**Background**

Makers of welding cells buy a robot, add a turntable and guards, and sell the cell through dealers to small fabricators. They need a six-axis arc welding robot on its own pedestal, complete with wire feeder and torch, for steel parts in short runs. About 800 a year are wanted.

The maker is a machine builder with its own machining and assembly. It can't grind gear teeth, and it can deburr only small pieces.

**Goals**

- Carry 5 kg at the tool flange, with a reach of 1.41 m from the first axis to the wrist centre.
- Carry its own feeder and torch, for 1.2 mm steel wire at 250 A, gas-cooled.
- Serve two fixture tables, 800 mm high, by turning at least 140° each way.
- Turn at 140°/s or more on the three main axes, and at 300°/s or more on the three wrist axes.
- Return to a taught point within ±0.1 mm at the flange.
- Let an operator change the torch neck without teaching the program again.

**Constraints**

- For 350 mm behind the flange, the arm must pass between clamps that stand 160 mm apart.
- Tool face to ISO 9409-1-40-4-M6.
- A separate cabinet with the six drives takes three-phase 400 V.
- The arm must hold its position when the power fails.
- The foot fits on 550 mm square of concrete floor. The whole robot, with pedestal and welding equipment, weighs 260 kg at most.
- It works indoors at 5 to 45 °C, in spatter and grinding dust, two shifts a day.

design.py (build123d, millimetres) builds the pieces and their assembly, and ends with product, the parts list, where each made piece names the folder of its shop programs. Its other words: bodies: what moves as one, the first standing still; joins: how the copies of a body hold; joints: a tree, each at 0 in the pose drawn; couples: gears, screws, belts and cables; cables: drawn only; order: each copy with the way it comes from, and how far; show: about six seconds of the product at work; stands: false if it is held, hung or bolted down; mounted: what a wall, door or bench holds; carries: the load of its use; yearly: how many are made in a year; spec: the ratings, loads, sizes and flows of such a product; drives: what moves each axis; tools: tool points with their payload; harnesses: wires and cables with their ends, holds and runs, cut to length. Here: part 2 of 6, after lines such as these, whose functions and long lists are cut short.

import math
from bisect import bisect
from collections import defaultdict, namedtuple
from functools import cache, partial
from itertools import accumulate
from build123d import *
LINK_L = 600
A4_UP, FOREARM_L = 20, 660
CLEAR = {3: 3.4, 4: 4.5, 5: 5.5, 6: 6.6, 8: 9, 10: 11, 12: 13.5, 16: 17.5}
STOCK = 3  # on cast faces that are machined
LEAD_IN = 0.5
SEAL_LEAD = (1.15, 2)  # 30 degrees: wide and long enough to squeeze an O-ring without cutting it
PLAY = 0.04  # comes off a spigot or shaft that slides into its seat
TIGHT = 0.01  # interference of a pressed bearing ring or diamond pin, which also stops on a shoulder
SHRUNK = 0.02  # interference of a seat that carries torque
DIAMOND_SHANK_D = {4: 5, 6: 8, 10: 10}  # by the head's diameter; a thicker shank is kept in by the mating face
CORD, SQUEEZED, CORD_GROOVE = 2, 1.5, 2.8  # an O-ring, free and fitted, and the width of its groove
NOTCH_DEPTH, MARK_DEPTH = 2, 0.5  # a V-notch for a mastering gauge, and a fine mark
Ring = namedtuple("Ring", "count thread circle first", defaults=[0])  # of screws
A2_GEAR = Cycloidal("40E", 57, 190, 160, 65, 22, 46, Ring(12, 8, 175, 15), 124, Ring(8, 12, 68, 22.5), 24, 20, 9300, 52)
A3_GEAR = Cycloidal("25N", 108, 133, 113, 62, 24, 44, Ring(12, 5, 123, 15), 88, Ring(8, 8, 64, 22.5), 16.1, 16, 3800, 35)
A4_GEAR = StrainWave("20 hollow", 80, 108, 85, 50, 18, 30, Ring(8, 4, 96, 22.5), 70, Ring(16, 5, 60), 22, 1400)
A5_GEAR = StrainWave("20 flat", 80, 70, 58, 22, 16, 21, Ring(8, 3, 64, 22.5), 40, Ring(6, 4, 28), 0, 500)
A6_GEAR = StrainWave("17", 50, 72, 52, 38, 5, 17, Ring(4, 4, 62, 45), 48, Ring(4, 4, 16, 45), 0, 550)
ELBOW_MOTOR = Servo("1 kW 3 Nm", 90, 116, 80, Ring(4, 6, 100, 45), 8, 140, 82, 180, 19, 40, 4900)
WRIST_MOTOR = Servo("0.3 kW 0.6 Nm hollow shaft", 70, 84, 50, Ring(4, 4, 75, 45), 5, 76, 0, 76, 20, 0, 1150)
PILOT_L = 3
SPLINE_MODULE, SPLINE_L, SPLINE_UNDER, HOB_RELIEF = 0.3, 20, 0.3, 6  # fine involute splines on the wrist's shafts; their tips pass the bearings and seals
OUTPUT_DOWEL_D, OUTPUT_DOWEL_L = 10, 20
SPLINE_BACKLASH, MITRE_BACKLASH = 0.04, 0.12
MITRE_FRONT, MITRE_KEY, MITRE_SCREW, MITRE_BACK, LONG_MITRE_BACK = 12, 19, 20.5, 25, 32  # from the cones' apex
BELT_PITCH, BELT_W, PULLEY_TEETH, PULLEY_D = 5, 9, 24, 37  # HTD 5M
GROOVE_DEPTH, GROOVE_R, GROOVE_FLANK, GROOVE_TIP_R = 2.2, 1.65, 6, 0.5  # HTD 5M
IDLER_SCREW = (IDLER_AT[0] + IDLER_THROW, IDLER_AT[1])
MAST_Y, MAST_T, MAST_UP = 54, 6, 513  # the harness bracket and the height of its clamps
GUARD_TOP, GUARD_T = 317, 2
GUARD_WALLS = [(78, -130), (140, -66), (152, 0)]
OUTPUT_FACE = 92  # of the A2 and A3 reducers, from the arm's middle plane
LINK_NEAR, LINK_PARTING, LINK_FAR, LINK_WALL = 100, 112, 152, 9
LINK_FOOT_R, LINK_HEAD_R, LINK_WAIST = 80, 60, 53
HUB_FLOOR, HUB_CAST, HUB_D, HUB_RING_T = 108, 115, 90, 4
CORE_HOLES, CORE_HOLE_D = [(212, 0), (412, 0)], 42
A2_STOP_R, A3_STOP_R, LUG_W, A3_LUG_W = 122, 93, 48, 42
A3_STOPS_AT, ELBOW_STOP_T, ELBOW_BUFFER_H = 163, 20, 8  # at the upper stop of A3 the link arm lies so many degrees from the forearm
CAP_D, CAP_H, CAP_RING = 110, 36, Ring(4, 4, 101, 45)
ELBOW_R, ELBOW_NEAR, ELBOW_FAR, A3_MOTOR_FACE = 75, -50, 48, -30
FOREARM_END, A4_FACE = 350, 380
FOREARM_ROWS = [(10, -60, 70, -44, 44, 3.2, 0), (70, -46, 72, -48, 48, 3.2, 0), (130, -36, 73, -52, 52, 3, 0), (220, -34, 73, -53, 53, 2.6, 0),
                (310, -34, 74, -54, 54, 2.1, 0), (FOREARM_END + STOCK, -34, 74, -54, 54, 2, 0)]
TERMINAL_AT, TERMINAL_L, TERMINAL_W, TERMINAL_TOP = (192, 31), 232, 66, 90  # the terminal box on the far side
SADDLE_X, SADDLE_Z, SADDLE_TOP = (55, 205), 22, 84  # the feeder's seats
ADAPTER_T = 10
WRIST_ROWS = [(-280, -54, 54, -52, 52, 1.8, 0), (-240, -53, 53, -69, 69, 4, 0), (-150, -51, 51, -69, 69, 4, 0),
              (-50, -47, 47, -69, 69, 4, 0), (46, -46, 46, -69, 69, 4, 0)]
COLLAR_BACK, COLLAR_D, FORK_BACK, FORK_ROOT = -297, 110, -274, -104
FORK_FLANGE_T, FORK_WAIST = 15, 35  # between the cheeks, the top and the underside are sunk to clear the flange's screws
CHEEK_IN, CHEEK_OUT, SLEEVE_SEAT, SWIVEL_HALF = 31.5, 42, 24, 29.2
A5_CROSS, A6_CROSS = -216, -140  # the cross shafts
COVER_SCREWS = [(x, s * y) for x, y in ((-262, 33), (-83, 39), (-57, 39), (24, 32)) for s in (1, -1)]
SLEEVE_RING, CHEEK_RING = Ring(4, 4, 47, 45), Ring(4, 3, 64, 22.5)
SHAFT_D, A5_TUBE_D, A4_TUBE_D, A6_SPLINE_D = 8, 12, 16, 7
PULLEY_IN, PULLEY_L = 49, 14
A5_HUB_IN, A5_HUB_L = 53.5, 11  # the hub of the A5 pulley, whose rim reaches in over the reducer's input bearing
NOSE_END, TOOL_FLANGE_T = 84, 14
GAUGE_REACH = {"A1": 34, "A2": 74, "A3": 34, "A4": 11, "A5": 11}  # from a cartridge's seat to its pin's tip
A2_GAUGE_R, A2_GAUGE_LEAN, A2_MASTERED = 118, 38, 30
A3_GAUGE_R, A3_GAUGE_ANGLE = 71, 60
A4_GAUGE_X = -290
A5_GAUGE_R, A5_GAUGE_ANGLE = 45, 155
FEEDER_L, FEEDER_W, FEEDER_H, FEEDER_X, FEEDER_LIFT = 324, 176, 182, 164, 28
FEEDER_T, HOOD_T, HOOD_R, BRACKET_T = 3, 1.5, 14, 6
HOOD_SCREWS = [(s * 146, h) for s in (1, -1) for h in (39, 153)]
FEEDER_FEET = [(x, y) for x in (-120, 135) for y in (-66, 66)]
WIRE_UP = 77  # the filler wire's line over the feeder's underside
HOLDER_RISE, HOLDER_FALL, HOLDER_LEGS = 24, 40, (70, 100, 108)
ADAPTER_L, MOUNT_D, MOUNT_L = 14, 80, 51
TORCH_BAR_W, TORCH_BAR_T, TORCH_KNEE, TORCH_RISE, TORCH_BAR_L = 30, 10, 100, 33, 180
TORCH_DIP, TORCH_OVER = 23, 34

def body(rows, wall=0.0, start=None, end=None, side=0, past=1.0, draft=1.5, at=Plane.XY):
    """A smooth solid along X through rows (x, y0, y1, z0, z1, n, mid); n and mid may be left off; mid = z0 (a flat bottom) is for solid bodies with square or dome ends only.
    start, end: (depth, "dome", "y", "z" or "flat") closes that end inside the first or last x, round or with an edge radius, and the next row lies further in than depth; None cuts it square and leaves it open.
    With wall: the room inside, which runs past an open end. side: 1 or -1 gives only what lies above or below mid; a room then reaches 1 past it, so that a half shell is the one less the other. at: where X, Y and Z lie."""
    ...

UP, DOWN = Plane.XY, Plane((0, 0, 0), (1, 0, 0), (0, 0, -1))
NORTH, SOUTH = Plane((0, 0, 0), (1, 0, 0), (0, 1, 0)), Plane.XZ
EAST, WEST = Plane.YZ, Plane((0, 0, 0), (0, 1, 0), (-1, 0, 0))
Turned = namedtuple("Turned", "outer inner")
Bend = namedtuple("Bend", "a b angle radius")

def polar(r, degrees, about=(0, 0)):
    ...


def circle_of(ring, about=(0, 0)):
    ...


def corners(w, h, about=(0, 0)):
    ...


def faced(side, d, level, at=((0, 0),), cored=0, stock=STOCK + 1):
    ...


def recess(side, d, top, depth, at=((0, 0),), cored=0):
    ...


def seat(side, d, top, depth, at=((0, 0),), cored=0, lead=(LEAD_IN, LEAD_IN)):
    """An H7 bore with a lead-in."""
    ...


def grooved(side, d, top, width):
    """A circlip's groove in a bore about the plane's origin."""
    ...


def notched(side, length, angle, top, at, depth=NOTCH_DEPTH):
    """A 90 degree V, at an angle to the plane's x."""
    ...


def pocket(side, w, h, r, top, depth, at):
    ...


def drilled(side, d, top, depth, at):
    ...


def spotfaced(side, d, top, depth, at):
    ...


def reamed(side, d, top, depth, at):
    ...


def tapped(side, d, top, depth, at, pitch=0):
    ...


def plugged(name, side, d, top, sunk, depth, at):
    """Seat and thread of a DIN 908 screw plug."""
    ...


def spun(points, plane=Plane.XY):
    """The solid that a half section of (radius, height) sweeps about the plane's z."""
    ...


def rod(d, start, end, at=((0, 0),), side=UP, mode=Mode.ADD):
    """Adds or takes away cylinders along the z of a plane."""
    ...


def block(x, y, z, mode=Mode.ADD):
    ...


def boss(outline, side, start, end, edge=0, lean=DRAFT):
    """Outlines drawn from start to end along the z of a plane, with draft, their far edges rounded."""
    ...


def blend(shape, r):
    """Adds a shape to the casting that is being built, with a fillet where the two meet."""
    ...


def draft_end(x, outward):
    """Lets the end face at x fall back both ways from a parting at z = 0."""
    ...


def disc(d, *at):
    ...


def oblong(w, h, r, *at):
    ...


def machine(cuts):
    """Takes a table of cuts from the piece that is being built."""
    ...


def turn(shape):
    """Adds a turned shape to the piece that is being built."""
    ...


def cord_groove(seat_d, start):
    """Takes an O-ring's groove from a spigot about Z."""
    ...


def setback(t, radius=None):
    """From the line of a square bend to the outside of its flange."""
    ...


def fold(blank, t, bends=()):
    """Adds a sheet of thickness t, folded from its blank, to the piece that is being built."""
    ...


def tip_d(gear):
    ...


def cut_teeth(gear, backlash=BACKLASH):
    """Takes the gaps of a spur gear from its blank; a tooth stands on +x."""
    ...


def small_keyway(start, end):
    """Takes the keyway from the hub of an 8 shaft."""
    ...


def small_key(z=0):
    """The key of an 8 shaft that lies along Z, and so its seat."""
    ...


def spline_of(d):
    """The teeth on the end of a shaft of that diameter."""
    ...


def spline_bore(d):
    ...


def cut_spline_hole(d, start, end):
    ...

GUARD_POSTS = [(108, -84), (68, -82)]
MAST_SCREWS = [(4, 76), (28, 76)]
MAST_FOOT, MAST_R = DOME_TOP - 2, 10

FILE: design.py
MAST_CLAMPS = [(-9, MAST_UP), (55, MAST_UP)]
MAST_BENDS = [Bend((-8, MAST_FOOT + setback(MAST_T, MAST_R)), (40, MAST_FOOT + setback(MAST_T, MAST_R)), -90, MAST_R)]
MAST_CUTS = {"foot screws": drilled(SOUTH, CLEAR[5], -MAST_FOOT, MAST_T + 1, [(x, MAST_Y + MAST_T - y) for x, y in MAST_SCREWS])}


def harness_bracket_blank():
    heel = MAST_FOOT + 2 * setback(MAST_T, MAST_R)
    with BuildSketch() as blank:
        Polygon((-8, heel - 36), (40, heel - 36), (40, 350), (75, 400), (75, 608), (30, 608), (12, 584), (12, 560), (-40, 560), (-40, 400), (-8, 365), align=None)
        fillet(blank.vertices(), 5)
        add(disc(CLEAR[6], *MAST_CLAMPS), mode=Mode.SUBTRACT)
    return blank.sketch


def make_harness_bracket():
    with BuildPart() as bracket:
        fold(harness_bracket_blank(), MAST_T, MAST_BENDS)
        machine(MAST_CUTS)
    return bracket.part


def inset(a, b, by):
    way = (Vector(*b) - Vector(*a)).normalized() * by
    return (a[0] + way.X, a[1] + way.Y), (b[0] - way.X, b[1] - way.Y)


def beside(line, by):
    """A line moved to its right."""
    out = (Vector(*line[1]) - Vector(*line[0])).normalized().cross(Vector(0, 0, by))
    return [(x + out.X, y + out.Y) for x, y in line]


GUARD_EDGES = [inset(a, b, 0.5) for a, b in zip(GUARD_WALLS, GUARD_WALLS[1:])]
GUARD_BENDS = [Bend(*beside(edge, GUARD_T + 0.5), -90, GUARD_T) for edge in GUARD_EDGES]
GUARD_HOLE, GUARD_HOLE_D = (88, -92), 23


def cable_guard_blank():
    with BuildSketch() as blank:
        Polygon(*GUARD_WALLS, (140, 0), (128, -32), (100, -46), (56, -72), (56, -96), align=None)
        for edge, drop in zip(GUARD_EDGES, (60, 84)):
            Polygon(*beside(edge, drop), *beside(edge, -2)[::-1], align=None)
        add(disc(CLEAR[6], *GUARD_POSTS), mode=Mode.SUBTRACT)
        add(disc(GUARD_HOLE_D, GUARD_HOLE), mode=Mode.SUBTRACT)
    return blank.sketch


def make_cable_guard():
    with BuildPart() as guard:
        fold(cable_guard_blank(), GUARD_T, GUARD_BENDS)
    return guard.part


# ---------------------------------------------------------------- link arm: origin on A2, x toward A3, z toward the far side

HUBS = [(0, 0), (LINK_L, 0)]
LUGS, BUFFER_Z = (A2_STOP_R, LINK_L - A3_STOP_R), 76
LIMITER_X = 87  # of the threads for a range limiter; a rib lies behind them
LINK_DOWELS = [(0, A2_GEAR.port_r), (LINK_L - A3_GEAR.port_r, 0)]
A3_GAUGE_AT = polar(A3_GAUGE_R, A3_GAUGE_ANGLE - 90, HUBS[1])
A3_GAUGE_SEAT = OUTPUT_FACE - A3_GEAR.flange_from + ELBOW_STOP_T + 1 + GAUGE_REACH["A3"]
LINK_CUTS = {
    "A2 hub": faced(DOWN, 156, 4 - OUTPUT_FACE, HUBS[:1]),
    "A3 hub": faced(DOWN, 112, 4 - OUTPUT_FACE, HUBS[1:]),
    "A2 output seat": seat(DOWN, A2_GEAR.out_d, 4 - OUTPUT_FACE, 4, HUBS[:1]),
    "A3 output seat": seat(DOWN, A3_GEAR.out_d, 4 - OUTPUT_FACE, 4, HUBS[1:]),
    "core plug seats": seat(DOWN, CORE_HOLE_D, -LINK_NEAR, 7, CORE_HOLES, cored=32),
    "A2 output screws": drilled(DOWN, CLEAR[12], -OUTPUT_FACE, 24, circle_of(A2_GEAR.out_ring)),
    "A3 output screws": drilled(DOWN, CLEAR[8], -OUTPUT_FACE, 24, circle_of(A3_GEAR.out_ring, HUBS[1])),
    "threads in the lugs": tapped(DOWN, 8, 12 - BUFFER_Z, 12, [(x, 0) for x in LUGS]),
    "output dowels": reamed(DOWN, OUTPUT_DOWEL_D, -OUTPUT_FACE, OUTPUT_DOWEL_L / 2 + 0.5, [(x, -y) for x, y in LINK_DOWELS]),
    "threads for a range limiter": tapped(DOWN, 6, -LINK_NEAR, 9, [(LIMITER_X, -30), (LIMITER_X, -50)]),
    "A2 notch": notched(DOWN, 8, A2_GAUGE_LEAN - A2_MASTERED, 12 - BUFFER_Z, polar(A2_GAUGE_R, A2_GAUGE_LEAN - A2_MASTERED)),
    "cap faces": faced(UP, CAP_D + 12, LINK_FAR + 1, HUBS, cored=80),
    "hub pockets": recess(UP, HUB_D, LINK_FAR + 1, LINK_FAR + 1 - HUB_CAST, HUBS, cored=72),
    "hub floors": recess(UP, HUB_D, HUB_CAST, HUB_CAST - HUB_FLOOR, HUBS),
    "A3 gauge seat": spotfaced(UP, 16, A3_GAUGE_SEAT + STOCK, STOCK, [A3_GAUGE_AT]),
    "A3 gauge": tapped(UP, 8, A3_GAUGE_SEAT, 26, [A3_GAUGE_AT]),
    "earth screw": tapped(UP, 5, HUB_FLOOR, 11, HUBS[:1]),
    "cap screws": tapped(UP, 4, LINK_FAR + 1, 10, [p for hub in HUBS for p in circle_of(CAP_RING, hub)]),
    "gate": pocket(NORTH, 46, 36, 11, LINK_FOOT_R + 7, LINK_FOOT_R + 7.6 - LINK_WAIST, [(LINK_L / 2, -LINK_PARTING - 7)]),
}
for name, side, z in (("rear", NORTH, -BUFFER_Z), ("front", SOUTH, BUFFER_Z)):
    for axis, x, width in zip(("A2", "A3"), LUGS, (LUG_W, A3_LUG_W)):
        LINK_CUTS[f"{name} {axis} buffer seat"] = spotfaced(side, 22, width / 2 + 4, 4, [(x, z)])
        LINK_CUTS[f"{name} {axis} buffer"] = tapped(side, 6, width / 2, 12, [(x, z)])


@cache
def link_arm_skin():
    with BuildSketch() as outline:  # two hubs, joined to the waist by long tangent arcs
        with BuildLine():
            ends = []
            for (x, _), r, sweep, way in zip(HUBS, (LINK_FOOT_R, LINK_HEAD_R), (1100, 300), (1, -1)):
                angle = math.degrees(math.acos((sweep + LINK_WAIST) / (sweep + r)))
                touch, waist = polar(r, 90 - way * angle, (x, 0)), (x + way * (sweep + r) * math.sin(math.radians(angle)), LINK_WAIST)
                ThreePointArc(touch, (x - way * r, 0), (touch[0], -touch[1]))
                for s in (1, -1):
                    TangentArc((waist[0], s * waist[1]), (touch[0], s * touch[1]), tangent=(-way, 0))
                ends.append(waist[0])
            for s in (1, -1):
                Line(*[(x, s * LINK_WAIST) for x in ends])
        make_face()
    with BuildPart() as skin:
        add(boss(outline.sketch, UP, LINK_PARTING, LINK_NEAR, 9))
        add(boss(outline.sketch, UP, LINK_PARTING, LINK_FAR, 18, lean=2))
        for hub, d in zip(HUBS, (146, 104)):
            blend(boss(disc(d, hub), UP, LINK_NEAR + 6, OUTPUT_FACE - 4 - STOCK, lean=5), 5)
        blend(boss(disc(CAP_D + 4, *HUBS), UP, LINK_PARTING, LINK_FAR + 1 + STOCK), 3)
        add(boss(oblong(26, LUG_W + 6, 5, (LUGS[0], 0)), UP, LINK_NEAR, BUFFER_Z - 12, 3))
        add(boss(oblong(26, A3_LUG_W + 6, 5, (LUGS[1], 0)), UP, LINK_NEAR, BUFFER_Z - 12, 3))
        fillet(skin.edges().filter_by(lambda e: abs(e.center().Z - LINK_NEAR) < 0.01 and any(math.dist((x, 0), tuple(e.center())[:2]) < 30 for x in LUGS)), 3)
        ear = Pos(A3_GAUGE_AT) * Rot(0, 0, A3_GAUGE_ANGLE - 90) * oblong(40, 20, 9, (-10, 0))
        for end in (LINK_NEAR + 1, A3_GAUGE_SEAT + STOCK):
            add(boss(ear, UP, LINK_PARTING, end, 1.5))
    return skin.part


@cache
def link_arm_core():
    with BuildPart() as core:  # the harness runs inside
        with BuildSketch(EAST):
            with Locations((0, (LINK_NEAR + LINK_FAR) / 2)):
                RectangleRounded(2 * (LINK_WAIST - LINK_WALL) - 8, LINK_FAR - LINK_NEAR - 2 * LINK_WALL, 10)
        extrude(amount=LINK_L)
        for hub in HUBS:
            add(boss(disc(124, hub), UP, LINK_NEAR, HUB_CAST, lean=30), mode=Mode.SUBTRACT)
        add(boss(oblong(14, 120, 6, (LIMITER_X, 0), (150, 0), (312, 0), (470, 0)), UP, LINK_NEAR, HUB_CAST, 2, lean=8), mode=Mode.SUBTRACT)  # ribs
        add(boss(disc(HUB_D - 6, *HUBS), UP, LINK_FAR + 1 + STOCK, HUB_CAST))
        add(boss(disc(HUB_D - 6, *HUBS), UP, LINK_FAR + 1 + STOCK, LINK_FAR + 30, lean=5))
        add(boss(disc(CORE_HOLE_D - 5, *CORE_HOLES), UP, LINK_PARTING, LINK_NEAR - 25, lean=3))
    return core.part


def make_link_arm():
    with BuildPart() as link:
        add(link_arm_skin())
        add(link_arm_core(), mode=Mode.SUBTRACT)
        machine(LINK_CUTS)
    return link.part


def hub_ring_blank(ring):
    """A hard ring that spreads the preload of the output screws over the casting"""
    with BuildSketch() as blank:
        Circle(HUB_D / 2 - 0.5)
        Circle(23, mode=Mode.SUBTRACT)
        add(disc(CLEAR[ring.thread], *circle_of(ring)), mode=Mode.SUBTRACT)
    return blank.sketch


def make_a2_hub_ring():
    with BuildPart() as ring:
        extrude(hub_ring_blank(A2_GEAR.out_ring), HUB_RING_T)
    return ring.part


def make_a3_hub_ring():
    with BuildPart() as ring:
        extrude(hub_ring_blank(A3_GEAR.out_ring), HUB_RING_T)
    return ring.part


HUB_CAP_CUTS = {"joint face": faced(DOWN, CAP_D + 6, 0, cored=78, stock=2),
                "screws": drilled(DOWN, CLEAR[4], 0, 6, circle_of(CAP_RING)),
                "screw seats": spotfaced(UP, 10, 8, 4, circle_of(CAP_RING)),
                "gland face": faced(UP, 46, CAP_H, stock=2),
                "gland": tapped(UP, 25, CAP_H, 10, [(0, 0)], 1.5)}


@cache
def hub_cap_skin():
    with BuildPart() as cap:  # leads the harness out along the axis
        with BuildSketch(SOUTH) as half:
            Polygon((0, -1.5), (CAP_D / 2, -1.5), (CAP_D / 2 - 0.4, 5), (45, 5), (23, CAP_H + 1), (0, CAP_H + 1), align=None)
            fillet(half.vertices().filter_by(lambda v: 20 < v.X < 50), 3)
        revolve(axis=Axis.Z)
    return cap.part


def hub_cap_room():
    return boss(disc(86), UP, -3, CAP_H - 5, 3, lean=33)


def make_hub_cap():
    with BuildPart() as cap:
        add(hub_cap_skin())
        add(hub_cap_room(), mode=Mode.SUBTRACT)
        machine(HUB_CAP_CUTS)
    return cap.part


# ---------------------------------------------------------------- forearm: origin on A3, x forward, y up, z toward the far side

TERMINAL_SCREWS = corners(TERMINAL_L - 14, TERMINAL_W - 13, TERMINAL_AT) + [(TERMINAL_AT[0], TERMINAL_AT[1] + s * (TERMINAL_W - 13) / 2) for s in (1, -1)]
TERMINAL_GLAND, LEAD_OUT, LEAD_CLAMPS = (140, 33), (250, 70), [(235, 20), (140, -30)]
SADDLES = [(x, s * SADDLE_Z) for x in SADDLE_X for s in (1, -1)]
MOTOR_BAY = [(0, 70), (40, 70), (44, 76), (46, 130), (47, 305), (40, 322), (40, 400), (0, 402)]  # radius and x, about A4
ALONG_A4 = Plane((0, A4_UP, 0), (0, 1, 0), (1, 0, 0))
STOP_DOWELS, STOP_DOWEL_D = [polar(A3_GEAR.case_ring.circle / 2, a) for a in (90, 120, 150, 180)], 5
FOREARM_CUTS = {
    "elbow face": faced(UP, 2 * ELBOW_R - 1, ELBOW_FAR, cored=100),
    "A3 reducer seat": seat(UP, A3_GEAR.spigot_d, ELBOW_FAR, 19, cored=100, lead=SEAL_LEAD),
    "A3 case screws": tapped(UP, 5, ELBOW_FAR, 12, circle_of(A3_GEAR.case_ring)),
    "stop dowels": reamed(UP, STOP_DOWEL_D, ELBOW_FAR, 12, STOP_DOWELS),
    "terminal box face": pocket(UP, TERMINAL_L + 10, TERMINAL_W + 10, 11, TERMINAL_TOP + 4, 4, [TERMINAL_AT]),
    "lid screws": tapped(UP, 4, TERMINAL_TOP, 9, TERMINAL_SCREWS),
    "A3 motor face": faced(DOWN, 120, -A3_MOTOR_FACE, cored=50),
    "A3 motor seat": seat(DOWN, ELBOW_MOTOR.pilot_d, -A3_MOTOR_FACE, PILOT_L + SQUEEZED, cored=50),
    "A3 motor screws": tapped(DOWN, 6, -A3_MOTOR_FACE, 14, circle_of(ELBOW_MOTOR.ring)),
    "recess behind the wrist's seam": spotfaced(DOWN, 12, 52, 13, [(FOREARM_END - 9, 33 - A4_UP)]),
    "wrist face": faced(EAST, 130, FOREARM_END, [(A4_UP, 0)], cored=76),
    "A4 reducer seat": seat(EAST, A4_GEAR.spigot_d, FOREARM_END, 40, [(A4_UP, 0)], cored=76),
    "A4 case screws": tapped(EAST, 4, FOREARM_END, 10, circle_of(A4_GEAR.case_ring, (A4_UP, 0))),
    "feeder seats": pocket(NORTH, 40, 80, 11, SADDLE_TOP + 7, 7, [(x, 0) for x in SADDLE_X]),
    "feeder screws": tapped(NORTH, 6, SADDLE_TOP, 13, SADDLES),
    **plugged("A3 filler", WEST, 14, ELBOW_R + 1, 5, 22, [(0, 0)]),
    **plugged("A3 drain", SOUTH, 14, ELBOW_R + 1, 5, 22, [(0, 0)]),
    "load pad": pocket(SOUTH, 150, 120, 11, 44, 4, [(195, 0)]),
    "seat of the lead gland": spotfaced(SOUTH, 30, 5, 4, [LEAD_OUT]),
    "lead gland": tapped(SOUTH, 20, 1, 15, [LEAD_OUT], 1.5),
    "lead clamps": tapped(SOUTH, 6, 40, 11, LEAD_CLAMPS),
}


@cache
def forearm_skin():
    with BuildPart() as skin:
        add(body(FOREARM_ROWS))
        draft_end(FOREARM_END + STOCK, 1)
        add(boss(disc(2 * ELBOW_R), UP, 0, ELBOW_NEAR, 5))
        add(boss(disc(2 * ELBOW_R), UP, 0, ELBOW_FAR + STOCK))
        add(boss(disc(126), UP, ELBOW_NEAR - 1, A3_MOTOR_FACE - STOCK, 2, lean=3), mode=Mode.SUBTRACT)
        blend(boss(oblong(TERMINAL_L + 2, TERMINAL_W + 4, 12, TERMINAL_AT), UP, 10, TERMINAL_TOP + STOCK, lean=1.1), 5)  # its floor is the stop of A3
        add(boss(oblong(160, 18, 8, (180, A4_UP + 6)), UP, -48, -53.8, 1, lean=30))  # the crease along the near side
        for way in (1, -1):
            add(boss(oblong(26, 30, 5, *[(x, SADDLE_TOP + STOCK - 15) for x in SADDLE_X]), UP, 0, way * (SADDLE_Z + 11), 3))
            add(boss(oblong(140, 16, 5, (195, -35)), UP, 0, way * 50, 3))
    return skin.part


@cache
def forearm_core():
    with BuildPart() as core:
        add(spun(MOTOR_BAY, ALONG_A4))
        add(boss(oblong(TERMINAL_L - 22, TERMINAL_W - 22, 10, TERMINAL_AT), UP, TERMINAL_TOP + STOCK, 10, lean=1))
        add(boss(oblong(TERMINAL_L - 22, TERMINAL_W - 22, 10, TERMINAL_AT), UP, TERMINAL_TOP + STOCK, TERMINAL_TOP + 25, lean=5))
        add(spun([(0, -60), (25, -60), (27, A3_MOTOR_FACE - STOCK), (27, -20), (40, -18), (53, -4), (53, ELBOW_FAR + STOCK), (51, 80), (0, 80)]))
    return core.part


def make_forearm():
    with BuildPart() as forearm:
        add(forearm_skin())
        add(forearm_core(), mode=Mode.SUBTRACT)
        machine(FOREARM_CUTS)
    return forearm.part


ELBOW_STOP_SCREWS = circle_of(A3_GEAR.case_ring)[2:7]  # it shares five of the reducer's screws
ELBOW_STOP_CUTS = {"screws": drilled(UP, CLEAR[5], ELBOW_STOP_T, ELBOW_STOP_T + 1, ELBOW_STOP_SCREWS),
                   "dowels": reamed(UP, STOP_DOWEL_D, ELBOW_STOP_T, ELBOW_STOP_T + 0.5, STOP_DOWELS),
                   "A3 notch": notched(UP, 8, A3_GAUGE_ANGLE, ELBOW_STOP_T, polar(A3_GAUGE_R, A3_GAUGE_ANGLE))}


def elbow_stop_blank():
    face = -A3_LUG_W / 2 - ELBOW_BUFFER_H
    with BuildSketch() as blank:
        Circle(A3_GAUGE_R + 3)
        Polygon((0, 0), polar(200, 52), polar(200, 130), polar(200, 205), align=None, mode=Mode.INTERSECT)
        with Locations(Rot(0, 0, A3_STOPS_AT)):  # the horn, square to the rear buffer
            Polygon((40, face), (20, face - 40), (A3_STOP_R + 12, face - 14), (A3_STOP_R + 12, face), align=None)
        Circle(55, mode=Mode.SUBTRACT)
        fillet(blank.vertices(), 3)
    return blank.sketch


def make_elbow_stop():
    with BuildPart() as stop:
        extrude(elbow_stop_blank(), ELBOW_STOP_T)
        machine(ELBOW_STOP_CUTS)
    return stop.part


LID_T = 4
TERMINAL_LID_CUTS = {"gland": tapped(UP, 25, LID_T, LID_T + 3, [TERMINAL_GLAND], 1.5)}


def terminal_lid_blank():
    with BuildSketch() as blank:
        add(oblong(TERMINAL_L, TERMINAL_W, 10, TERMINAL_AT))
        add(disc(CLEAR[4], *TERMINAL_SCREWS), mode=Mode.SUBTRACT)
    return blank.sketch


def make_terminal_lid():
    with BuildPart() as lid:
        extrude(terminal_lid_blank(), LID_T)
        machine(TERMINAL_LID_CUTS)
    return lid.part


# The three wrist motors stand one behind the other. An adapter joins each to the back of the one before;
# its flat is flush with the motors' sides, so that the stack slides off its heat bed
ADAPTER_RING = Ring(4, 4, 60)
MOTOR_ADAPTER = Turned([(WRIST_MOTOR.corner_d, ADAPTER_T)], [(WRIST_MOTOR.pilot_d, ADAPTER_T)])
MOTOR_ADAPTER_CUTS = {"motor screws": tapped(UP, 4, ADAPTER_T, ADAPTER_T + 2, circle_of(WRIST_MOTOR.ring)),
                      "own screws": drilled(UP, CLEAR[4], ADAPTER_T, ADAPTER_T + 1, circle_of(ADAPTER_RING)),
                      "counterbores": spotfaced(UP, 7.5, ADAPTER_T, 5, circle_of(ADAPTER_RING)),
                      "flat": pocket(WEST, 70, 24, 9, WRIST_MOTOR.corner_d / 2, (WRIST_MOTOR.corner_d - WRIST_MOTOR.side) / 2, [(0, -ADAPTER_T / 2)])}


def make_motor_adapter():
    with BuildPart() as adapter:
        turn(MOTOR_ADAPTER)
        machine(MOTOR_ADAPTER_CUTS)
    return adapter.part


MOTOR_FACES = [A4_FACE - A4_GEAR.length - k * (WRIST_MOTOR.length + ADAPTER_T) for k in range(3)]


def heat_bed():
    """Gap filler that leads the wrist motors' heat into the forearm's wall. It is poured at the bench, terminal box up, to the level of
    the stack's waxed flat side; a stack that is changed slides back onto it on thermal paste"""
    with BuildPart() as bed:
        add(spun(MOTOR_BAY, ALONG_A4))
        rod(A4_GEAR.spigot_d, FOREARM_END - FOREARM_CUTS["A4 reducer seat"].depth, FOREARM_END, side=ALONG_A4)
        block((0, MOTOR_FACES[0]), (-50, 90), (-60, -WRIST_MOTOR.side / 2), Mode.INTERSECT)
    return bed.part


# The nested shafts run from their splined ends at z = 0, and stay a little thinner up to their seats. The outer one is pressed into
# its rotor and splined in the A4 wave generator. The other two come in from the front with the wrist, and slide into splined bushes in their
# rotors. A steady bearing in the A5 gear leaves the A6 shaft a span of 272, which whirls at twice its top speed of 6000 rpm
# The tracks of all lip seals are hardened and ground. The A6 spline is 1.4 thinner than its track, so that a fitting
# sleeve over its teeth passes the steady bearing and the two seals behind it
Shaft = namedtuple("Shaft", "d spline_d bore length thin_to keys track over", defaults=[0, 0])
A4_SHAFT_END, A5_SHAFT_END, A6_SHAFT_END = A4_FACE - 24, MOTOR_FACES[1] - SPLINE_L, MOTOR_FACES[2] - SPLINE_L
A5_APEX, A6_APEX = FOREARM_L + A5_CROSS, FOREARM_L + A6_CROSS
STEADY_W, STEADY_SEAL_W, A5_TUBE_SUNK = 3.5, 3, 22  # in the A5 gear's bore
SEAL_W, TRACK_L, A5_SEAL_FROM, CROSS_SEAL_FROM = 7, 12, 41, 33  # the seals begin so far from the apex of their mitre gears
A4_SHAFT = Shaft(A4_TUBE_D, A4_TUBE_D, 12.6, 60, 31, [], over=SHRUNK)
A5_SHAFT = Shaft(A5_TUBE_D, A5_TUBE_D, 8.9, A5_APEX - A5_TUBE_SUNK - A5_SHAFT_END, A4_FACE - 3 - A5_SHAFT_END, [], A5_APEX - A5_SEAL_FROM - SEAL_W / 2 - A5_SHAFT_END, TIGHT)
A6_SHAFT = Shaft(SHAFT_D, A6_SPLINE_D, 0, A6_APEX + MITRE_BACK + 6 - A6_SHAFT_END, A5_APEX - A5_TUBE_SUNK - 3 - A6_SHAFT_END, [A6_APEX + MITRE_KEY - A6_SHAFT_END],
                 A5_APEX - A5_TUBE_SUNK + STEADY_SEAL_W - A6_SHAFT_END)
CROSS_FROM = 11  # a cross shaft begins so far from the apex of its mitre gear
CROSS_SHAFT = Shaft(SHAFT_D, 0, 0, PULLEY_IN + PULLEY_L - CROSS_FROM, 0, [MITRE_KEY - CROSS_FROM, PULLEY_IN + PULLEY_L / 2 - CROSS_FROM], CROSS_SEAL_FROM + SEAL_W / 2 - CROSS_FROM)


def shaft_profile(shaft):
    """(radius, z) along a shaft, with a chamfer at each end, a relief for the hob and ramps up to its shank and its seats."""
    r = (shaft.d + shaft.over) / 2
    first, ramp = r, []
    if shaft.spline_d:
        first, shank = (tip_d(spline_of(d)) / 2 for d in (shaft.spline_d, shaft.d))
        neck, end, rise = first - 2.35 * SPLINE_MODULE, spline_of(shaft.spline_d).end, 5 if first < shank else 1
        ramp = [(first, SPLINE_L), (neck, end), (neck, end + HOB_RELIEF), (shank, end + HOB_RELIEF + rise), (shank, shaft.thin_to - 2), (r, shaft.thin_to)]
    return [(first - LEAD_IN, 0), (first, LEAD_IN), *ramp, (r, shaft.length - LEAD_IN), (r - LEAD_IN, shaft.length)]


def drive_shaft(shaft):
    with BuildPart() as piece:
        add(spun([(shaft.bore / 2, 0), *shaft_profile(shaft), (shaft.bore / 2, shaft.length)]))
        if shaft.spline_d:
            cut_teeth(spline_of(shaft.spline_d), SPLINE_BACKLASH)
        for z in shaft.keys:
            add(small_key(z), mode=Mode.SUBTRACT)
    return piece.part


def make_a4_shaft():
    return drive_shaft(A4_SHAFT)


def make_a5_shaft():
    return drive_shaft(A5_SHAFT)


def make_a6_shaft():
    return drive_shaft(A6_SHAFT)


def make_cross_shaft():
    return drive_shaft(CROSS_SHAFT)


def bush_blank(d):
    return Turned([(A4_TUBE_D + SHRUNK, SPLINE_L)], [(spline_bore(d), SPLINE_L)])


def rotor_bush(d):
    with BuildPart() as bush:
        turn(bush_blank(d))
        cut_spline_hole(d, 0, SPLINE_L)
    return bush.part


def make_a5_bush():
    return rotor_bush(A5_TUBE_D)


def make_a6_bush():
    return rotor_bush(A6_SPLINE_D)

# ---------------------------------------------------------------- in-line wrist: origin where A4, A5 and A6 meet, x forward, z along A5

# A steel collar takes all screws of the A4 output. The wrist is built, filled and tested as a unit, and is bolted to the collar from outside
OUTPUT_PIN, SMALL_PIN_D, SMALL_PIN_SHANK = [(-20, 0)], 4, 6
COLLAR_FACE, COLLAR_FLOOR, COLLAR_SPIGOT = FORK_BACK - COLLAR_BACK, A4_FACE - FOREARM_L - COLLAR_BACK, 76
COLLAR_H, COLLAR_SEAT_DEPTH, FORK_WASHER_T = COLLAR_FACE + PILOT_L, 9, 1.6
FORK_RING_R, FORK_DOWEL_D = 47.5, 5
FORK_SCREWS, FORK_DOWEL = [polar(FORK_RING_R, side + a) for side in (0, 180) for a in (-27, 0, 27)], polar(FORK_RING_R, 13.5)
A4_GAUGE_SEAT = A4_GEAR.spigot_d / 2 + 0.5 + GAUGE_REACH["A4"]
WRIST_COLLAR = Turned([(COLLAR_D, COLLAR_FACE), (COLLAR_SPIGOT - PLAY, PILOT_L)], [(A4_GEAR.spigot_d + 1, COLLAR_FLOOR - 2), (A4_GEAR.out_d, 2), (30, COLLAR_H - COLLAR_FLOOR)])
COLLAR_CUTS = {"A4 output screws": drilled(UP, CLEAR[5], COLLAR_H, COLLAR_H - COLLAR_FLOOR + 0.5, circle_of(A4_GEAR.out_ring)),
               "own pin": reamed(DOWN, DIAMOND_SHANK_D[SMALL_PIN_D], -COLLAR_FLOOR, SMALL_PIN_SHANK, OUTPUT_PIN),
               "fork screws": tapped(UP, 6, COLLAR_FACE, 10, FORK_SCREWS),
               "fork dowel": reamed(UP, FORK_DOWEL_D, COLLAR_FACE, 8, [FORK_DOWEL]),
               "A4 gauge seat": spotfaced(NORTH, 16, COLLAR_D / 2, COLLAR_D / 2 - A4_GAUGE_SEAT, [(0, COLLAR_BACK - A4_GAUGE_X)]),
               "A4 gauge": tapped(NORTH, 8, A4_GAUGE_SEAT, 14, [(0, COLLAR_BACK - A4_GAUGE_X)])}


def make_wrist_collar():
    with BuildPart() as collar:
        turn(WRIST_COLLAR)
        machine(COLLAR_CUTS)
    return collar.part


A5_BEARING_X, A5_BEARING_W, CIRCLIP_T = A5_CROSS - LONG_MITRE_BACK, 5, 1
A5_GAUGE_AT = polar(A5_GAUGE_R, A5_GAUGE_ANGLE)
A5_GAUGE_SEAT = CHEEK_OUT - 1
FORK_FLANGE, ROOM_BACK, ROOM_FRONT = FORK_BACK + FORK_FLANGE_T, A5_CROSS - MITRE_BACK - 0.5, FORK_ROOT - 13
ROOT_SCREWS = corners(54, 28)
FORK_CUTS = {
    "far side": pocket(UP, 350, 130, 10, CHEEK_OUT + 5, 5, [(FORK_BACK + 160, 0)]),
    "far sleeve face": recess(UP, 58, CHEEK_OUT, CHEEK_OUT - SLEEVE_SEAT, [(A6_CROSS, 0)]),
    "far sleeve seat": seat(UP, 38, SLEEVE_SEAT, 9, [(A6_CROSS, 0)], cored=24),
    "far sleeve screws": tapped(UP, 4, SLEEVE_SEAT, 9, circle_of(SLEEVE_RING, (A6_CROSS, 0))),
    "bearing cap seat": seat(UP, A5_GEAR.spigot_d, CHEEK_OUT, 14),
    "far idler": tapped(UP, 4, CHEEK_OUT, 12, [IDLER_SCREW]),
    "bearing cap screws": tapped(UP, 3, CHEEK_OUT, 7, circle_of(CHEEK_RING)),
    "far cover screws": tapped(UP, 3, CHEEK_OUT, 7, COVER_SCREWS),
    "A5 gauge seat": spotfaced(UP, 16, CHEEK_OUT, CHEEK_OUT - A5_GAUGE_SEAT, [A5_GAUGE_AT]),
    "A5 gauge": tapped(UP, 8, A5_GAUGE_SEAT, 12, [A5_GAUGE_AT]),
    "near side": pocket(DOWN, 350, 130, 10, CHEEK_OUT + 5, 5, [(FORK_BACK + 160, 0)]),
    "near sleeve face": recess(DOWN, 58, CHEEK_OUT, CHEEK_OUT - SLEEVE_SEAT, [(A5_CROSS, 0)]),
    "near sleeve seat": seat(DOWN, 38, SLEEVE_SEAT, 9, [(A5_CROSS, 0)], cored=24),
    "near sleeve screws": tapped(DOWN, 4, SLEEVE_SEAT, 9, circle_of(SLEEVE_RING, (A5_CROSS, 0))),
    "A5 reducer seat": seat(DOWN, A5_GEAR.spigot_d, CHEEK_OUT, 14),
    "near idler": tapped(DOWN, 4, CHEEK_OUT, 12, [IDLER_SCREW]),
    "A5 case screws": tapped(DOWN, 3, CHEEK_OUT, 7, circle_of(A5_GEAR.case_ring)),
    "near cover screws": tapped(DOWN, 3, CHEEK_OUT, 7, COVER_SCREWS),
    "flange face": faced(WEST, 124, -FORK_BACK, stock=7),
    "collar seat": seat(WEST, COLLAR_SPIGOT, -FORK_BACK, COLLAR_SEAT_DEPTH),
    "seat of the A5 shaft's bearing and seal": seat(WEST, 21 - TIGHT, -FORK_BACK - COLLAR_SEAT_DEPTH, A5_BEARING_X - FORK_BACK - COLLAR_SEAT_DEPTH),
    "circlip groove": grooved(WEST, 22, A5_BEARING_W + CIRCLIP_T + 0.1 - A5_BEARING_X, CIRCLIP_T + 0.1),  # DIN 472
    "way for the gear's hub": drilled(WEST, 18, -A5_BEARING_X, 8, [(0, 0)]),
    "flange screws": drilled(WEST, CLEAR[6], -FORK_BACK, FORK_FLANGE_T + STOCK + 1, FORK_SCREWS),
    "dowel": reamed(WEST, FORK_DOWEL_D, -FORK_BACK, 8, [(FORK_DOWEL[0], -FORK_DOWEL[1])]),
    "lid face": pocket(EAST, 2 * FORK_WAIST + 14, 43, 5, FORK_ROOT + 3, 3, [(0, 0)]),
    "lid seat": seat(EAST, 38, FORK_ROOT, FORK_ROOT - ROOM_FRONT + 1, cored=28, lead=SEAL_LEAD),
    "lid screws": tapped(EAST, 4, FORK_ROOT, 10, ROOT_SCREWS),
    **{f"{name} screw seats": pocket(side, 14, 2 * CHEEK_IN + 1, 4, COLLAR_D / 2, COLLAR_D / 2 - FORK_WAIST + 1.5, [(FORK_FLANGE + 7, 0)]) for name, side in (("upper", NORTH), ("lower", SOUTH))},
    **plugged("oil plugs", SOUTH, 10, FORK_WAIST + 1, 3, 14, [(A5_CROSS, 0), (A6_CROSS, 0)]),  # with A4 turned over, one fills and the other vents
}


@cache
def wrist_skin(wall=0):
    shoulder = [(x + wall, *rest) for x, *rest in WRIST_ROWS[:2]]
    return body(shoulder + WRIST_ROWS[2:], wall, end=(46, "z"))


@cache
def wrist_fork_skin():
    with BuildPart() as skin:
        add(wrist_skin())
        for way in (1, -1):
            add(boss(oblong(400, 200, 5, (FORK_BACK + 180, 0)), UP, way * 80, way * (CHEEK_OUT + 2.5)), mode=Mode.SUBTRACT)
            add(boss(oblong(142, 56, 24, (-180, 0)), UP, way * (CHEEK_OUT + 3), way * (SLEEVE_SEAT + 2), 4, lean=3), mode=Mode.SUBTRACT)
        draft_end(FORK_BACK - STOCK, -1)
    return skin.part


@cache
def wrist_fork_core():
    with BuildSketch() as gap:  # between the cheeks, and back along both sides of the waist
        add(oblong(340, 150, 6, (FORK_FLANGE + 172, 0)))
        add(oblong(200, 2 * FORK_WAIST, 2, (FORK_ROOT - 98, 0)), mode=Mode.SUBTRACT)
        fillet(gap.vertices().filter_by(lambda v: v.X < FORK_FLANGE + 3 and abs(v.Y) < FORK_WAIST + 1), 5)
    with BuildPart() as core:  # the gear room, held at its three round mouths
        with BuildSketch(EAST.offset(ROOM_BACK)):
            RectangleRounded(44, 35, 6)
        extrude(amount=ROOM_FRONT - ROOM_BACK)
        rod(32, ROOM_FRONT, FORK_ROOT + 10, side=EAST)
        for way, x in ((1, A6_CROSS), (-1, A5_CROSS)):
            add(boss(gap.sketch, UP, 0, way * CHEEK_IN, 3))
            add(boss(disc(33, (x, 0)), UP, 0, way * 50, lean=3))
    return core.part


def make_wrist_fork():
    with BuildPart() as fork:
        add(wrist_fork_skin())
        add(wrist_fork_core(), mode=Mode.SUBTRACT)
        machine(FORK_CUTS)
    return fork.part


COVER_WALL, COVER_GRIP = 3, 6
COVER_CUTS = {"joint face": pocket(DOWN, 360, 130, 32, 2 - CHEEK_OUT, 2, [(FORK_BACK + 160, 0)]),
              "screws": drilled(DOWN, CLEAR[3], -CHEEK_OUT, COVER_GRIP + 1, COVER_SCREWS),
              "counterbores": recess(UP, 6.5, CHEEK_OUT + 26, 26 - COVER_GRIP, COVER_SCREWS[:2] + COVER_SCREWS[6:]),
              "screw notches": pocket(UP, 7, 17, 3.25, CHEEK_OUT + 26, 26 - COVER_GRIP, [(x, y + math.copysign(5, y)) for x, y in COVER_SCREWS[2:6]])}


@cache
def wrist_cover_room():
    with BuildPart() as room:
        add(wrist_skin(COVER_WALL))
        add(boss(oblong(400, 200, 5, (FORK_BACK + 204, 0)), UP, CHEEK_OUT - 3, 80, lean=2), mode=Mode.INTERSECT)
        for x, y in COVER_SCREWS:
            outward = Pos(x, y) * Rot(0, 0, math.degrees(math.atan2(y, max(x, 0))))
            add(outward * boss(oblong(24, 11, 5, (6.5, 0)), UP, 70, CHEEK_OUT - 4, lean=2), mode=Mode.SUBTRACT)
    return room.part


@cache
def wrist_cover_skin():
    with BuildPart() as cover:
        add(wrist_skin())
        add(boss(oblong(400, 200, 5, (FORK_BACK + 200.5, 0)), UP, CHEEK_OUT - 1.5, 80, lean=2), mode=Mode.INTERSECT)
        add(boss(disc(50), UP, 60, 70.5, 1, lean=10))  # the crown over the A5 pulley, and the bar behind it
        add(boss(oblong(7, 36, 3, (-42, 0)), UP, 60, 70.5, 1, lean=5))
    return cover.part


def make_wrist_cover():
    with BuildPart() as cover:
        add(wrist_cover_skin())
        add(wrist_cover_room(), mode=Mode.SUBTRACT)
        machine(COVER_CUTS)
    return cover.part


GAUGE_HOLE_D, GAUGE_HOLE_TOP = 20, 68
FAR_COVER_CUTS = {"plug seat": recess(UP, GAUGE_HOLE_D + 6, GAUGE_HOLE_TOP + 3, 3, [A5_GAUGE_AT]),
                  "way for the A5 gauge": recess(UP, GAUGE_HOLE_D, GAUGE_HOLE_TOP, 6, [A5_GAUGE_AT])}


def make_far_wrist_cover():
    with BuildPart() as cover:  # the same casting
        add(make_wrist_cover())
        machine(FAR_COVER_CUTS)
    return cover.part


# The lid's spigot plugs the gear room's round mouth, with an O-ring, and carries the A6 shaft's front bearing; z runs from its outside into the room
FORK_LID_L, FORK_LID_W, FORK_LID_H, FORK_LID_R, FORK_LID_SPIGOT, FORK_LID_GROOVE = 68, 42, LID_T + 11, 5, 38 - PLAY, LID_T + 4
BLOCK_SCREWS = [(13, 0), (-13, 0)]
FORK_LID_CUTS = {"bearing seat": seat(UP, 19, FORK_LID_H, 6),
                 "relief for the inner ring": recess(UP, 15, FORK_LID_H - 6, 2),
                 "screws": drilled(UP, CLEAR[4], LID_T, LID_T + 1, ROOT_SCREWS),
                 "buffer block": tapped(DOWN, 4, 0, 9, BLOCK_SCREWS)}


def make_fork_lid():
    with BuildPart() as lid:
        extrude(oblong(FORK_LID_L, FORK_LID_W, FORK_LID_R), LID_T)
        rod(FORK_LID_SPIGOT, LID_T, FORK_LID_H)
        chamfer(lid.edges().sort_by(Axis.Z)[-1], LEAD_IN)
        cord_groove(FORK_LID_SPIGOT + PLAY, FORK_LID_GROOVE)
        machine(FORK_LID_CUTS)
    return lid.part


# The block on the lid turns the two A5 buffers square to the swivel housing's nose; its origin is the wrist's
A5_STOPS_AT, NOSE_R, WRIST_BUFFER_D, WRIST_BUFFER_H = 131, 36, 16, 12
BLOCK_FOOT, BLOCK_H, BLOCK_W, BLOCK_HALF = FORK_ROOT + LID_T, 22, 20, 35
BUFFER_SEAT = polar(NOSE_R + WRIST_BUFFER_H, A5_STOPS_AT + 90, polar(75, A5_STOPS_AT))
BLOCK_SLOPES = [Plane((BUFFER_SEAT[0], s * BUFFER_SEAT[1], 0), (0, 0, 1), (*polar(1, s * (A5_STOPS_AT - 90)), 0)) for s in (1, -1)]
BLOCK_CUTS = {"ends": pocket(WEST, 14, BLOCK_W + 14, 5, -BLOCK_FOOT, 8, [(s * (BLOCK_HALF + 7), 0) for s in (1, -1)]),
              "counterbores": spotfaced(EAST, 8, BLOCK_FOOT + BLOCK_H, 5, BLOCK_SCREWS),
              "screws": drilled(EAST, CLEAR[4], BLOCK_FOOT + BLOCK_H, BLOCK_H + 0.5, BLOCK_SCREWS)}
BLOCK_JIG_CUTS = {f"{name} buffer": tapped(slope, 4, 0, 6, [(0, 0)]) for name, slope in zip(("upper", "lower"), BLOCK_SLOPES)}


def make_buffer_block():
    with BuildPart() as wedge:
        block((BLOCK_FOOT, BLOCK_FOOT + BLOCK_H), (-50, 50), (-BLOCK_W / 2, BLOCK_W / 2))
        for slope in BLOCK_SLOPES:
            split(bisect_by=slope, keep=Keep.BOTTOM)
        machine(BLOCK_CUTS | BLOCK_JIG_CUTS)
    return wedge.part


# One cartridge, used three times: sleeve, two bearings with a lip seal between them, cross shaft, mitre gear and pulley
SLEEVE_FROM = SLEEVE_SEAT - 3
BEARING_SLEEVE = Turned([(38 - PLAY, 3), (56, 5), (28, 7), (25, 13)], [(28, 4), (19, 6), (16, 9), (14, 3), (19 - TIGHT, 6)])
SLEEVE_CUTS = {"screws": drilled(UP, CLEAR[4], 8, 6, circle_of(SLEEVE_RING))}
PULLEY = Turned([(12, 1), (42, 1.3), (PULLEY_D, 10.7), (12, 1)], [(SHAFT_D, PULLEY_L)])  # the two of a belt face opposite ways
A5_PULLEY = Turned([(16, 2.5), *PULLEY.outer[1:3]], [(SHAFT_D, A5_HUB_L), (26, 3.5)])
PULLEY_CUTS = {"set screw": tapped(EAST, 4, PULLEY_D / 2, 16, [(0, PULLEY_L / 2)])}
BEARING_CAP = Turned([(A5_GEAR.spigot_d - PLAY, 6), (70, 4)], [(37, 7), (32, 3)])
BEARING_CAP_CUTS = {"screws": drilled(UP, CLEAR[3], 10, 5, circle_of(CHEEK_RING))}


def make_bearing_sleeve():
    with BuildPart() as sleeve:
        turn(BEARING_SLEEVE)
        machine(SLEEVE_CUTS)
    return sleeve.part


def groove_side(within=0):
    """One side of the HTD groove on +x, or of a path so far within it: bottom, both ends of the flank, and where the tip's round meets the rim."""
    centre, flank = Vector(PULLEY_D / 2 - GROOVE_DEPTH + GROOVE_R, 0), Vector(polar(1, GROOVE_FLANK))
    normal = Vector(polar(1, GROOVE_FLANK + 90))
    start = centre + normal * (GROOVE_R + GROOVE_TIP_R)
    tip = start + flank * (math.sqrt((PULLEY_D / 2 - GROOVE_TIP_R) ** 2 - start.dot(normal) ** 2) - start.dot(flank))
    points = centre - Vector(GROOVE_R - within, 0), centre + normal * (GROOVE_R - within), tip - normal * (GROOVE_TIP_R + within), tip + tip.normalized() * (GROOVE_TIP_R + within)
    return [(p.X, p.Y) for p in points]


def toothed_pulley(blank):
    bottom, foot, top, rim = groove_side()
    with BuildSketch() as groove:
        with BuildLine():
            RadiusArc(bottom, foot, GROOVE_R)
            Line(foot, top)
            RadiusArc(top, rim, -GROOVE_TIP_R)
            Polyline(rim, (PULLEY_D, rim[1]), (PULLEY_D, 0))
            mirror(about=Plane.XZ)
        make_face()
    with BuildPart() as pulley:
        turn(blank)
        with BuildSketch(UP.offset(blank.outer[0][1] + blank.outer[1][1])):
            with PolarLocations(0, PULLEY_TEETH):
                add(groove.sketch)
        extrude(amount=PULLEY_L, dir=(0, 0, 1), mode=Mode.SUBTRACT)
        small_keyway(0, PULLEY_L)
        machine(PULLEY_CUTS)
    return pulley.part


def make_pulley():
    return toothed_pulley(PULLEY)


def make_a5_pulley():
    return toothed_pulley(A5_PULLEY)


def make_bearing_cap():
    with BuildPart() as cap:
        turn(BEARING_CAP)
        machine(BEARING_CAP_CUTS)
    return cap.part


A5_FACE = -26
SWIVEL_CUTS = {
    "sleeve face": faced(UP, 66, SLEEVE_SEAT, stock=6),
    "gear room": seat(UP, 38, SLEEVE_SEAT, SLEEVE_SEAT - A5_FACE - 5),
    "sleeve screws": tapped(UP, 4, SLEEVE_SEAT, 8.5, circle_of(SLEEVE_RING)),
    "A5 notch": notched(UP, 10, A5_GAUGE_ANGLE, SWIVEL_HALF, A5_GAUGE_AT),
    "output face": faced(DOWN, 66, 2 - A5_FACE),
    "A5 output seat": seat(DOWN, A5_GEAR.out_d, 2 - A5_FACE, 2),
    "A5 output screws": drilled(DOWN, CLEAR[4], -A5_FACE, 6, circle_of(A5_GEAR.out_ring)),
    "nose": faced(EAST, 80, NOSE_END, cored=42, stock=7),
    "A6 reducer seat": seat(EAST, A6_GEAR.spigot_d, NOSE_END, 22, cored=26, lead=SEAL_LEAD),
    "way for the mitre gear": spotfaced(EAST, 35, NOSE_END - 22, 56, [(0, 0)]),
    "A6 case screws": tapped(EAST, 4, NOSE_END, 10, circle_of(A6_GEAR.case_ring)),
    **plugged("oil plug", WEST, 10, 31.5, 4, 12, [(0, 9)]),
}


@cache
def swivel_housing_skin():
    with BuildPart() as skin:
        with BuildSketch() as half:
            Polygon((10, 0), (NOSE_END + STOCK, 0), (NOSE_END + STOCK, NOSE_R), (66, NOSE_R), (48, 27), (10, 22), align=None)
            fillet(half.vertices().filter_by(lambda v: 40 < v.X < 70), 15)
        revolve(axis=Axis.X)
        draft_end(NOSE_END + STOCK, 1)
        block((0, 100), (-50, 50), (-SWIVEL_HALF, SWIVEL_HALF), Mode.INTERSECT)  # passes between the cheeks
        add(boss(disc(62), UP, 0, SLEEVE_SEAT + 2.5))
        add(boss(disc(62), UP, 0, A5_FACE - 4.5))
        for end in (SWIVEL_HALF, -3):  # the tail with the A5 notch
            add(boss(Rot(0, 0, A5_GAUGE_ANGLE) * oblong(28, 12, 5, (A5_GAUGE_R - 9, 0)), UP, 0, end, 1))
    return skin.part


@cache
def swivel_housing_core():
    return spun([(0, 24), (13, 26), (14, 62), (22, 68), (23, 130), (0, 131)], EAST)


def make_swivel_housing():
    with BuildPart() as housing:
        add(swivel_housing_skin())
        add(swivel_housing_core(), mode=Mode.SUBTRACT)
        machine(SWIVEL_CUTS)
    return housing.part


# ISO 9409-1-40-4-M6: 50 h8 spigot, 25 H7 recess, four M6 and a 6 H7 dowel hole on a 40 circle
TOOL_RING, TOOL_DOWEL = Ring(4, 6, 40, 45), [(20, 0)]
SKIRT_D, SKIRT_L = 56, 3  # centres the flange on the A6 output
FLANGE_H = SKIRT_L + TOOL_FLANGE_T
TOOL_FLANGE = Turned([(SKIRT_D, SKIRT_L + 4), (50, TOOL_FLANGE_T - 4)], [(A6_GEAR.out_d, SKIRT_L), (8, 5), (25, 9)])
TOOL_FLANGE_CUTS = {"tool screws": tapped(UP, 6, FLANGE_H, TOOL_FLANGE_T + 2, circle_of(TOOL_RING)),
                    "dowel": reamed(UP, 6, FLANGE_H, 6, TOOL_DOWEL),
                    "own pin": reamed(DOWN, DIAMOND_SHANK_D[SMALL_PIN_D], -SKIRT_L, SMALL_PIN_SHANK + 0.5, OUTPUT_PIN),
                    "own screws": drilled(UP, CLEAR[4], SKIRT_L + 5, 6, circle_of(A6_GEAR.out_ring)),
                    "A6 mark": notched(EAST, 8, 90, SKIRT_D / 2, (0, SKIRT_L), MARK_DEPTH)}


def make_tool_flange():
    with BuildPart() as flange:
        turn(TOOL_FLANGE)
        machine(TOOL_FLANGE_CUTS)
    return flange.part


# ---------------------------------------------------------------- wire feeder: x toward the back, z up

BRACKET_FRONT, BRACKET_W, TAIL_W, TAIL_Y = -298, 160, 100, -20  # from A3
TAIL_AT = list(accumulate(HOLDER_LEGS))
FEEDER_BRACKET_BENDS = [Bend((x, TAIL_Y - TAIL_W / 2), (x, TAIL_Y + TAIL_W / 2), angle, 10) for x, angle in ((TAIL_AT[1], -HOLDER_RISE - HOLDER_FALL), (TAIL_AT[0], HOLDER_RISE))]
HOSE_CLAMP_AT, HOSE_CLAMP_SCREWS = (TAIL_AT[2] - 42, TAIL_Y - 4), [(0, 33), (0, -33)]


def feeder_bracket_blank():
    with BuildSketch() as blank:
        add(oblong(-BRACKET_FRONT, BRACKET_W, 10, (BRACKET_FRONT / 2, 0)))
        add(oblong(TAIL_AT[2] + 30, TAIL_W, 10, (TAIL_AT[2] / 2 - 15, TAIL_Y)))
        add(disc(CLEAR[6], *[(-x, y) for x, y in SADDLES], *[(x - FEEDER_X, y) for x, y in FEEDER_FEET]), mode=Mode.SUBTRACT)
        add(disc(CLEAR[6], *[Vector(HOSE_CLAMP_AT) + at for at in HOSE_CLAMP_SCREWS]), mode=Mode.SUBTRACT)
    return blank.sketch


def make_feeder_bracket():
    with BuildPart() as bracket:
        fold(feeder_bracket_blank(), BRACKET_T, FEEDER_BRACKET_BENDS)
    return bracket.part


CHASSIS_END, CHASSIS_SIDE, CHASSIS_H, CHASSIS_TABS = FEEDER_L / 2 - 2, FEEDER_W / 2 - HOOD_T, FEEDER_H - 3, (22, 166)
CHASSIS_HALF, CHASSIS_HEEL = CHASSIS_SIDE - 2 * FEEDER_T - 1.5, CHASSIS_END - 2 * setback(FEEDER_T)
CHASSIS_BENDS = [Bend(*[(i * (CHASSIS_HEEL + h), j * (CHASSIS_SIDE - setback(FEEDER_T))) for h in CHASSIS_TABS[::-i * j]], 90, FEEDER_T) for i in (1, -1) for j in (1, -1)]
CHASSIS_BENDS += [Bend(*[(i * (CHASSIS_END - setback(FEEDER_T)), j * i * CHASSIS_SIDE) for j in (-1, 1)], 90, FEEDER_T) for i in (1, -1)]
CONTROL_AT, CURRENT_AT, GAS_AT, WIRE_AT = (-20, 154), (-52, 120), (44, 50), (0, WIRE_UP)
COOLANT_AT = [(-26, 30), (8, 30)]  # capped: this torch is gas-cooled
WIRE_DRIVE_SCREWS = corners(170, 60, (-20, 10))
CLINCH_D = 6.4
CHASSIS_CUTS = {"far hood nuts": drilled(NORTH, CLINCH_D, CHASSIS_SIDE, FEEDER_T + 1, [(x, -h) for x, h in HOOD_SCREWS]),
                "near hood nuts": drilled(SOUTH, CLINCH_D, CHASSIS_SIDE, FEEDER_T + 1, HOOD_SCREWS)}


def feeder_chassis_blank():
    with BuildSketch() as blank:
        RectangleRounded(2 * (CHASSIS_HEEL + CHASSIS_H), 2 * CHASSIS_HALF, 6)
        add(oblong(CHASSIS_TABS[1] - CHASSIS_TABS[0], 2 * CHASSIS_SIDE + 36, 3, *[(i * (CHASSIS_HEEL + sum(CHASSIS_TABS) / 2), 0) for i in (1, -1)]))
        add(disc(CLEAR[6], *FEEDER_FEET), mode=Mode.SUBTRACT)
        add(disc(CLEAR[5], *WIRE_DRIVE_SCREWS), mode=Mode.SUBTRACT)
        add(disc(20.5, (-CHASSIS_HEEL - WIRE_UP, 0), *[(CHASSIS_HEEL + h, y) for y, h in (CONTROL_AT, CURRENT_AT)]), mode=Mode.SUBTRACT)
        add(disc(12.5, *[(CHASSIS_HEEL + h, y) for y, h in (GAS_AT, WIRE_AT, *COOLANT_AT)]), mode=Mode.SUBTRACT)
    return blank.sketch


def make_feeder_chassis():
    with BuildPart() as chassis:
        fold(feeder_chassis_blank(), FEEDER_T, CHASSIS_BENDS)
        machine(CHASSIS_CUTS)
    return chassis.part


HOOD_SETBACK = setback(HOOD_T, HOOD_R - HOOD_T)
HOOD_BENDS = [Bend(*[(i * j * FEEDER_L / 2, j * (FEEDER_W / 2 - HOOD_SETBACK)) for i in (1, -1)], -90, HOOD_R - HOOD_T) for j in (1, -1)]


def feeder_hood_blank():
    hem = FEEDER_W / 2 - 2 * HOOD_SETBACK + FEEDER_H
    with BuildSketch() as blank:
        RectangleRounded(FEEDER_L, 2 * hem, 10)
        add(disc(CLEAR[5] + 0.5, *[(x, j * (hem - h)) for x, h in HOOD_SCREWS for j in (1, -1)]), mode=Mode.SUBTRACT)
    return blank.sketch


def make_feeder_hood():
    with BuildPart() as hood:
        fold(feeder_hood_blank(), HOOD_T, HOOD_BENDS)
    return hood.part


# ---------------------------------------------------------------- torch and its holder

MOUNT_RING = Ring(4, 5, 66, 45)
MOUNT_ADAPTER = Turned([(25 - PLAY, 3), (MOUNT_D - 2, ADAPTER_L)], [(16, ADAPTER_L + 3)])  # ISO 9409-1-40-4-M6
MOUNT_ADAPTER_CUTS = {"tool screws": drilled(UP, CLEAR[6], ADAPTER_L + 3, ADAPTER_L + 0.5, circle_of(TOOL_RING)),
                      "counterbores": spotfaced(UP, 11, ADAPTER_L + 3, 6.5, circle_of(TOOL_RING)),
                      "diamond pin": reamed(UP, DIAMOND_SHANK_D[6], ADAPTER_L + 3, ADAPTER_L + 1, TOOL_DOWEL),
                      "mount screws": tapped(UP, 5, ADAPTER_L + 3, ADAPTER_L + 2, circle_of(MOUNT_RING))}
TONGUE_SCREWS, TONGUE_PINS, LAP_SCREWS = [(-20, 0), (-5, 0)], [(-29, 0), (0, 8.5)], (56, 94, 132)  # from the holder's knee
CLAMP_W, CLAMP_SCREWS, TORCH_SEAT_D = 36, [polar(s * 9, TORCH_RISE + TORCH_DIP) for s in (1, -1)], 26
CLAMP_TOP, SLIT, CLAMP_PIN_R, TORCH_PIN_R = TORCH_OVER + 27, 2, 10, 17
HOLDER_PIN_IN = 7  # how far the holder's diamond pins reach into each piece
TORCH_ARM_CUTS = {"lap screws": tapped(UP, 6, TORCH_BAR_T, TORCH_BAR_T + 2, [polar(s, TORCH_RISE) for s in LAP_SCREWS]),
                  "mount screws": drilled(UP, CLEAR[6], TORCH_BAR_T, TORCH_BAR_T + 1, TONGUE_SCREWS),
                  "dowel": reamed(UP, SMALL_PIN_D, TORCH_BAR_T, TORCH_BAR_T + 1, TONGUE_PINS[:1]),
                  "diamond pin": reamed(UP, DIAMOND_SHANK_D[SMALL_PIN_D], TORCH_BAR_T, HOLDER_PIN_IN - 1, TONGUE_PINS[1:])}
TORCH_LINK_CUTS = {"slots that set the tool point": pocket(UP, 16, CLEAR[6], 3.2, TORCH_BAR_T, TORCH_BAR_T + 0.5, [(s, 0) for s in LAP_SCREWS]),
                   "clamp screws": drilled(UP, CLEAR[6], TORCH_BAR_T, TORCH_BAR_T + 1, [(TORCH_BAR_L - 9, 0), (TORCH_BAR_L + 9, 0)]),
                   "dowels": reamed(UP, SMALL_PIN_D, TORCH_BAR_T, TORCH_BAR_T + 0.5, [(TORCH_BAR_L, s * CLAMP_PIN_R) for s in (1, -1)])}
TORCH_CLAMP_CUTS = {"torch seat": seat(WEST, TORCH_SEAT_D, CLAMP_W / 2, CLAMP_W + 1, [(TORCH_OVER, 0)]),
                    "pin that keys the torch": reamed(WEST, SMALL_PIN_D, CLAMP_W / 2, 6, [(TORCH_OVER - TORCH_PIN_R, 0)]),
                    "dowel": reamed(DOWN, SMALL_PIN_D, CLAMP_W / 2, 8, [polar(CLAMP_PIN_R, 90 - TORCH_RISE - TORCH_DIP)]),
                    "diamond pin": reamed(DOWN, DIAMOND_SHANK_D[SMALL_PIN_D], CLAMP_W / 2, HOLDER_PIN_IN, [polar(-CLAMP_PIN_R, 90 - TORCH_RISE - TORCH_DIP)]),
                    "link screws": tapped(DOWN, 6, CLAMP_W / 2, 13, [(x, -y) for x, y in CLAMP_SCREWS]),
                    "pinch screw's shank": drilled(DOWN, CLEAR[6], CLAMP_W / 2, CLAMP_W / 2 - 0.5, [(0, 8 - CLAMP_TOP)]),
                    "pinch screw": tapped(DOWN, 6, CLAMP_W / 2, CLAMP_W + 2, [(0, 8 - CLAMP_TOP)])}


def make_mount_adapter():
    with BuildPart() as adapter:
        turn(MOUNT_ADAPTER)
        machine(MOUNT_ADAPTER_CUTS)
    return adapter.part
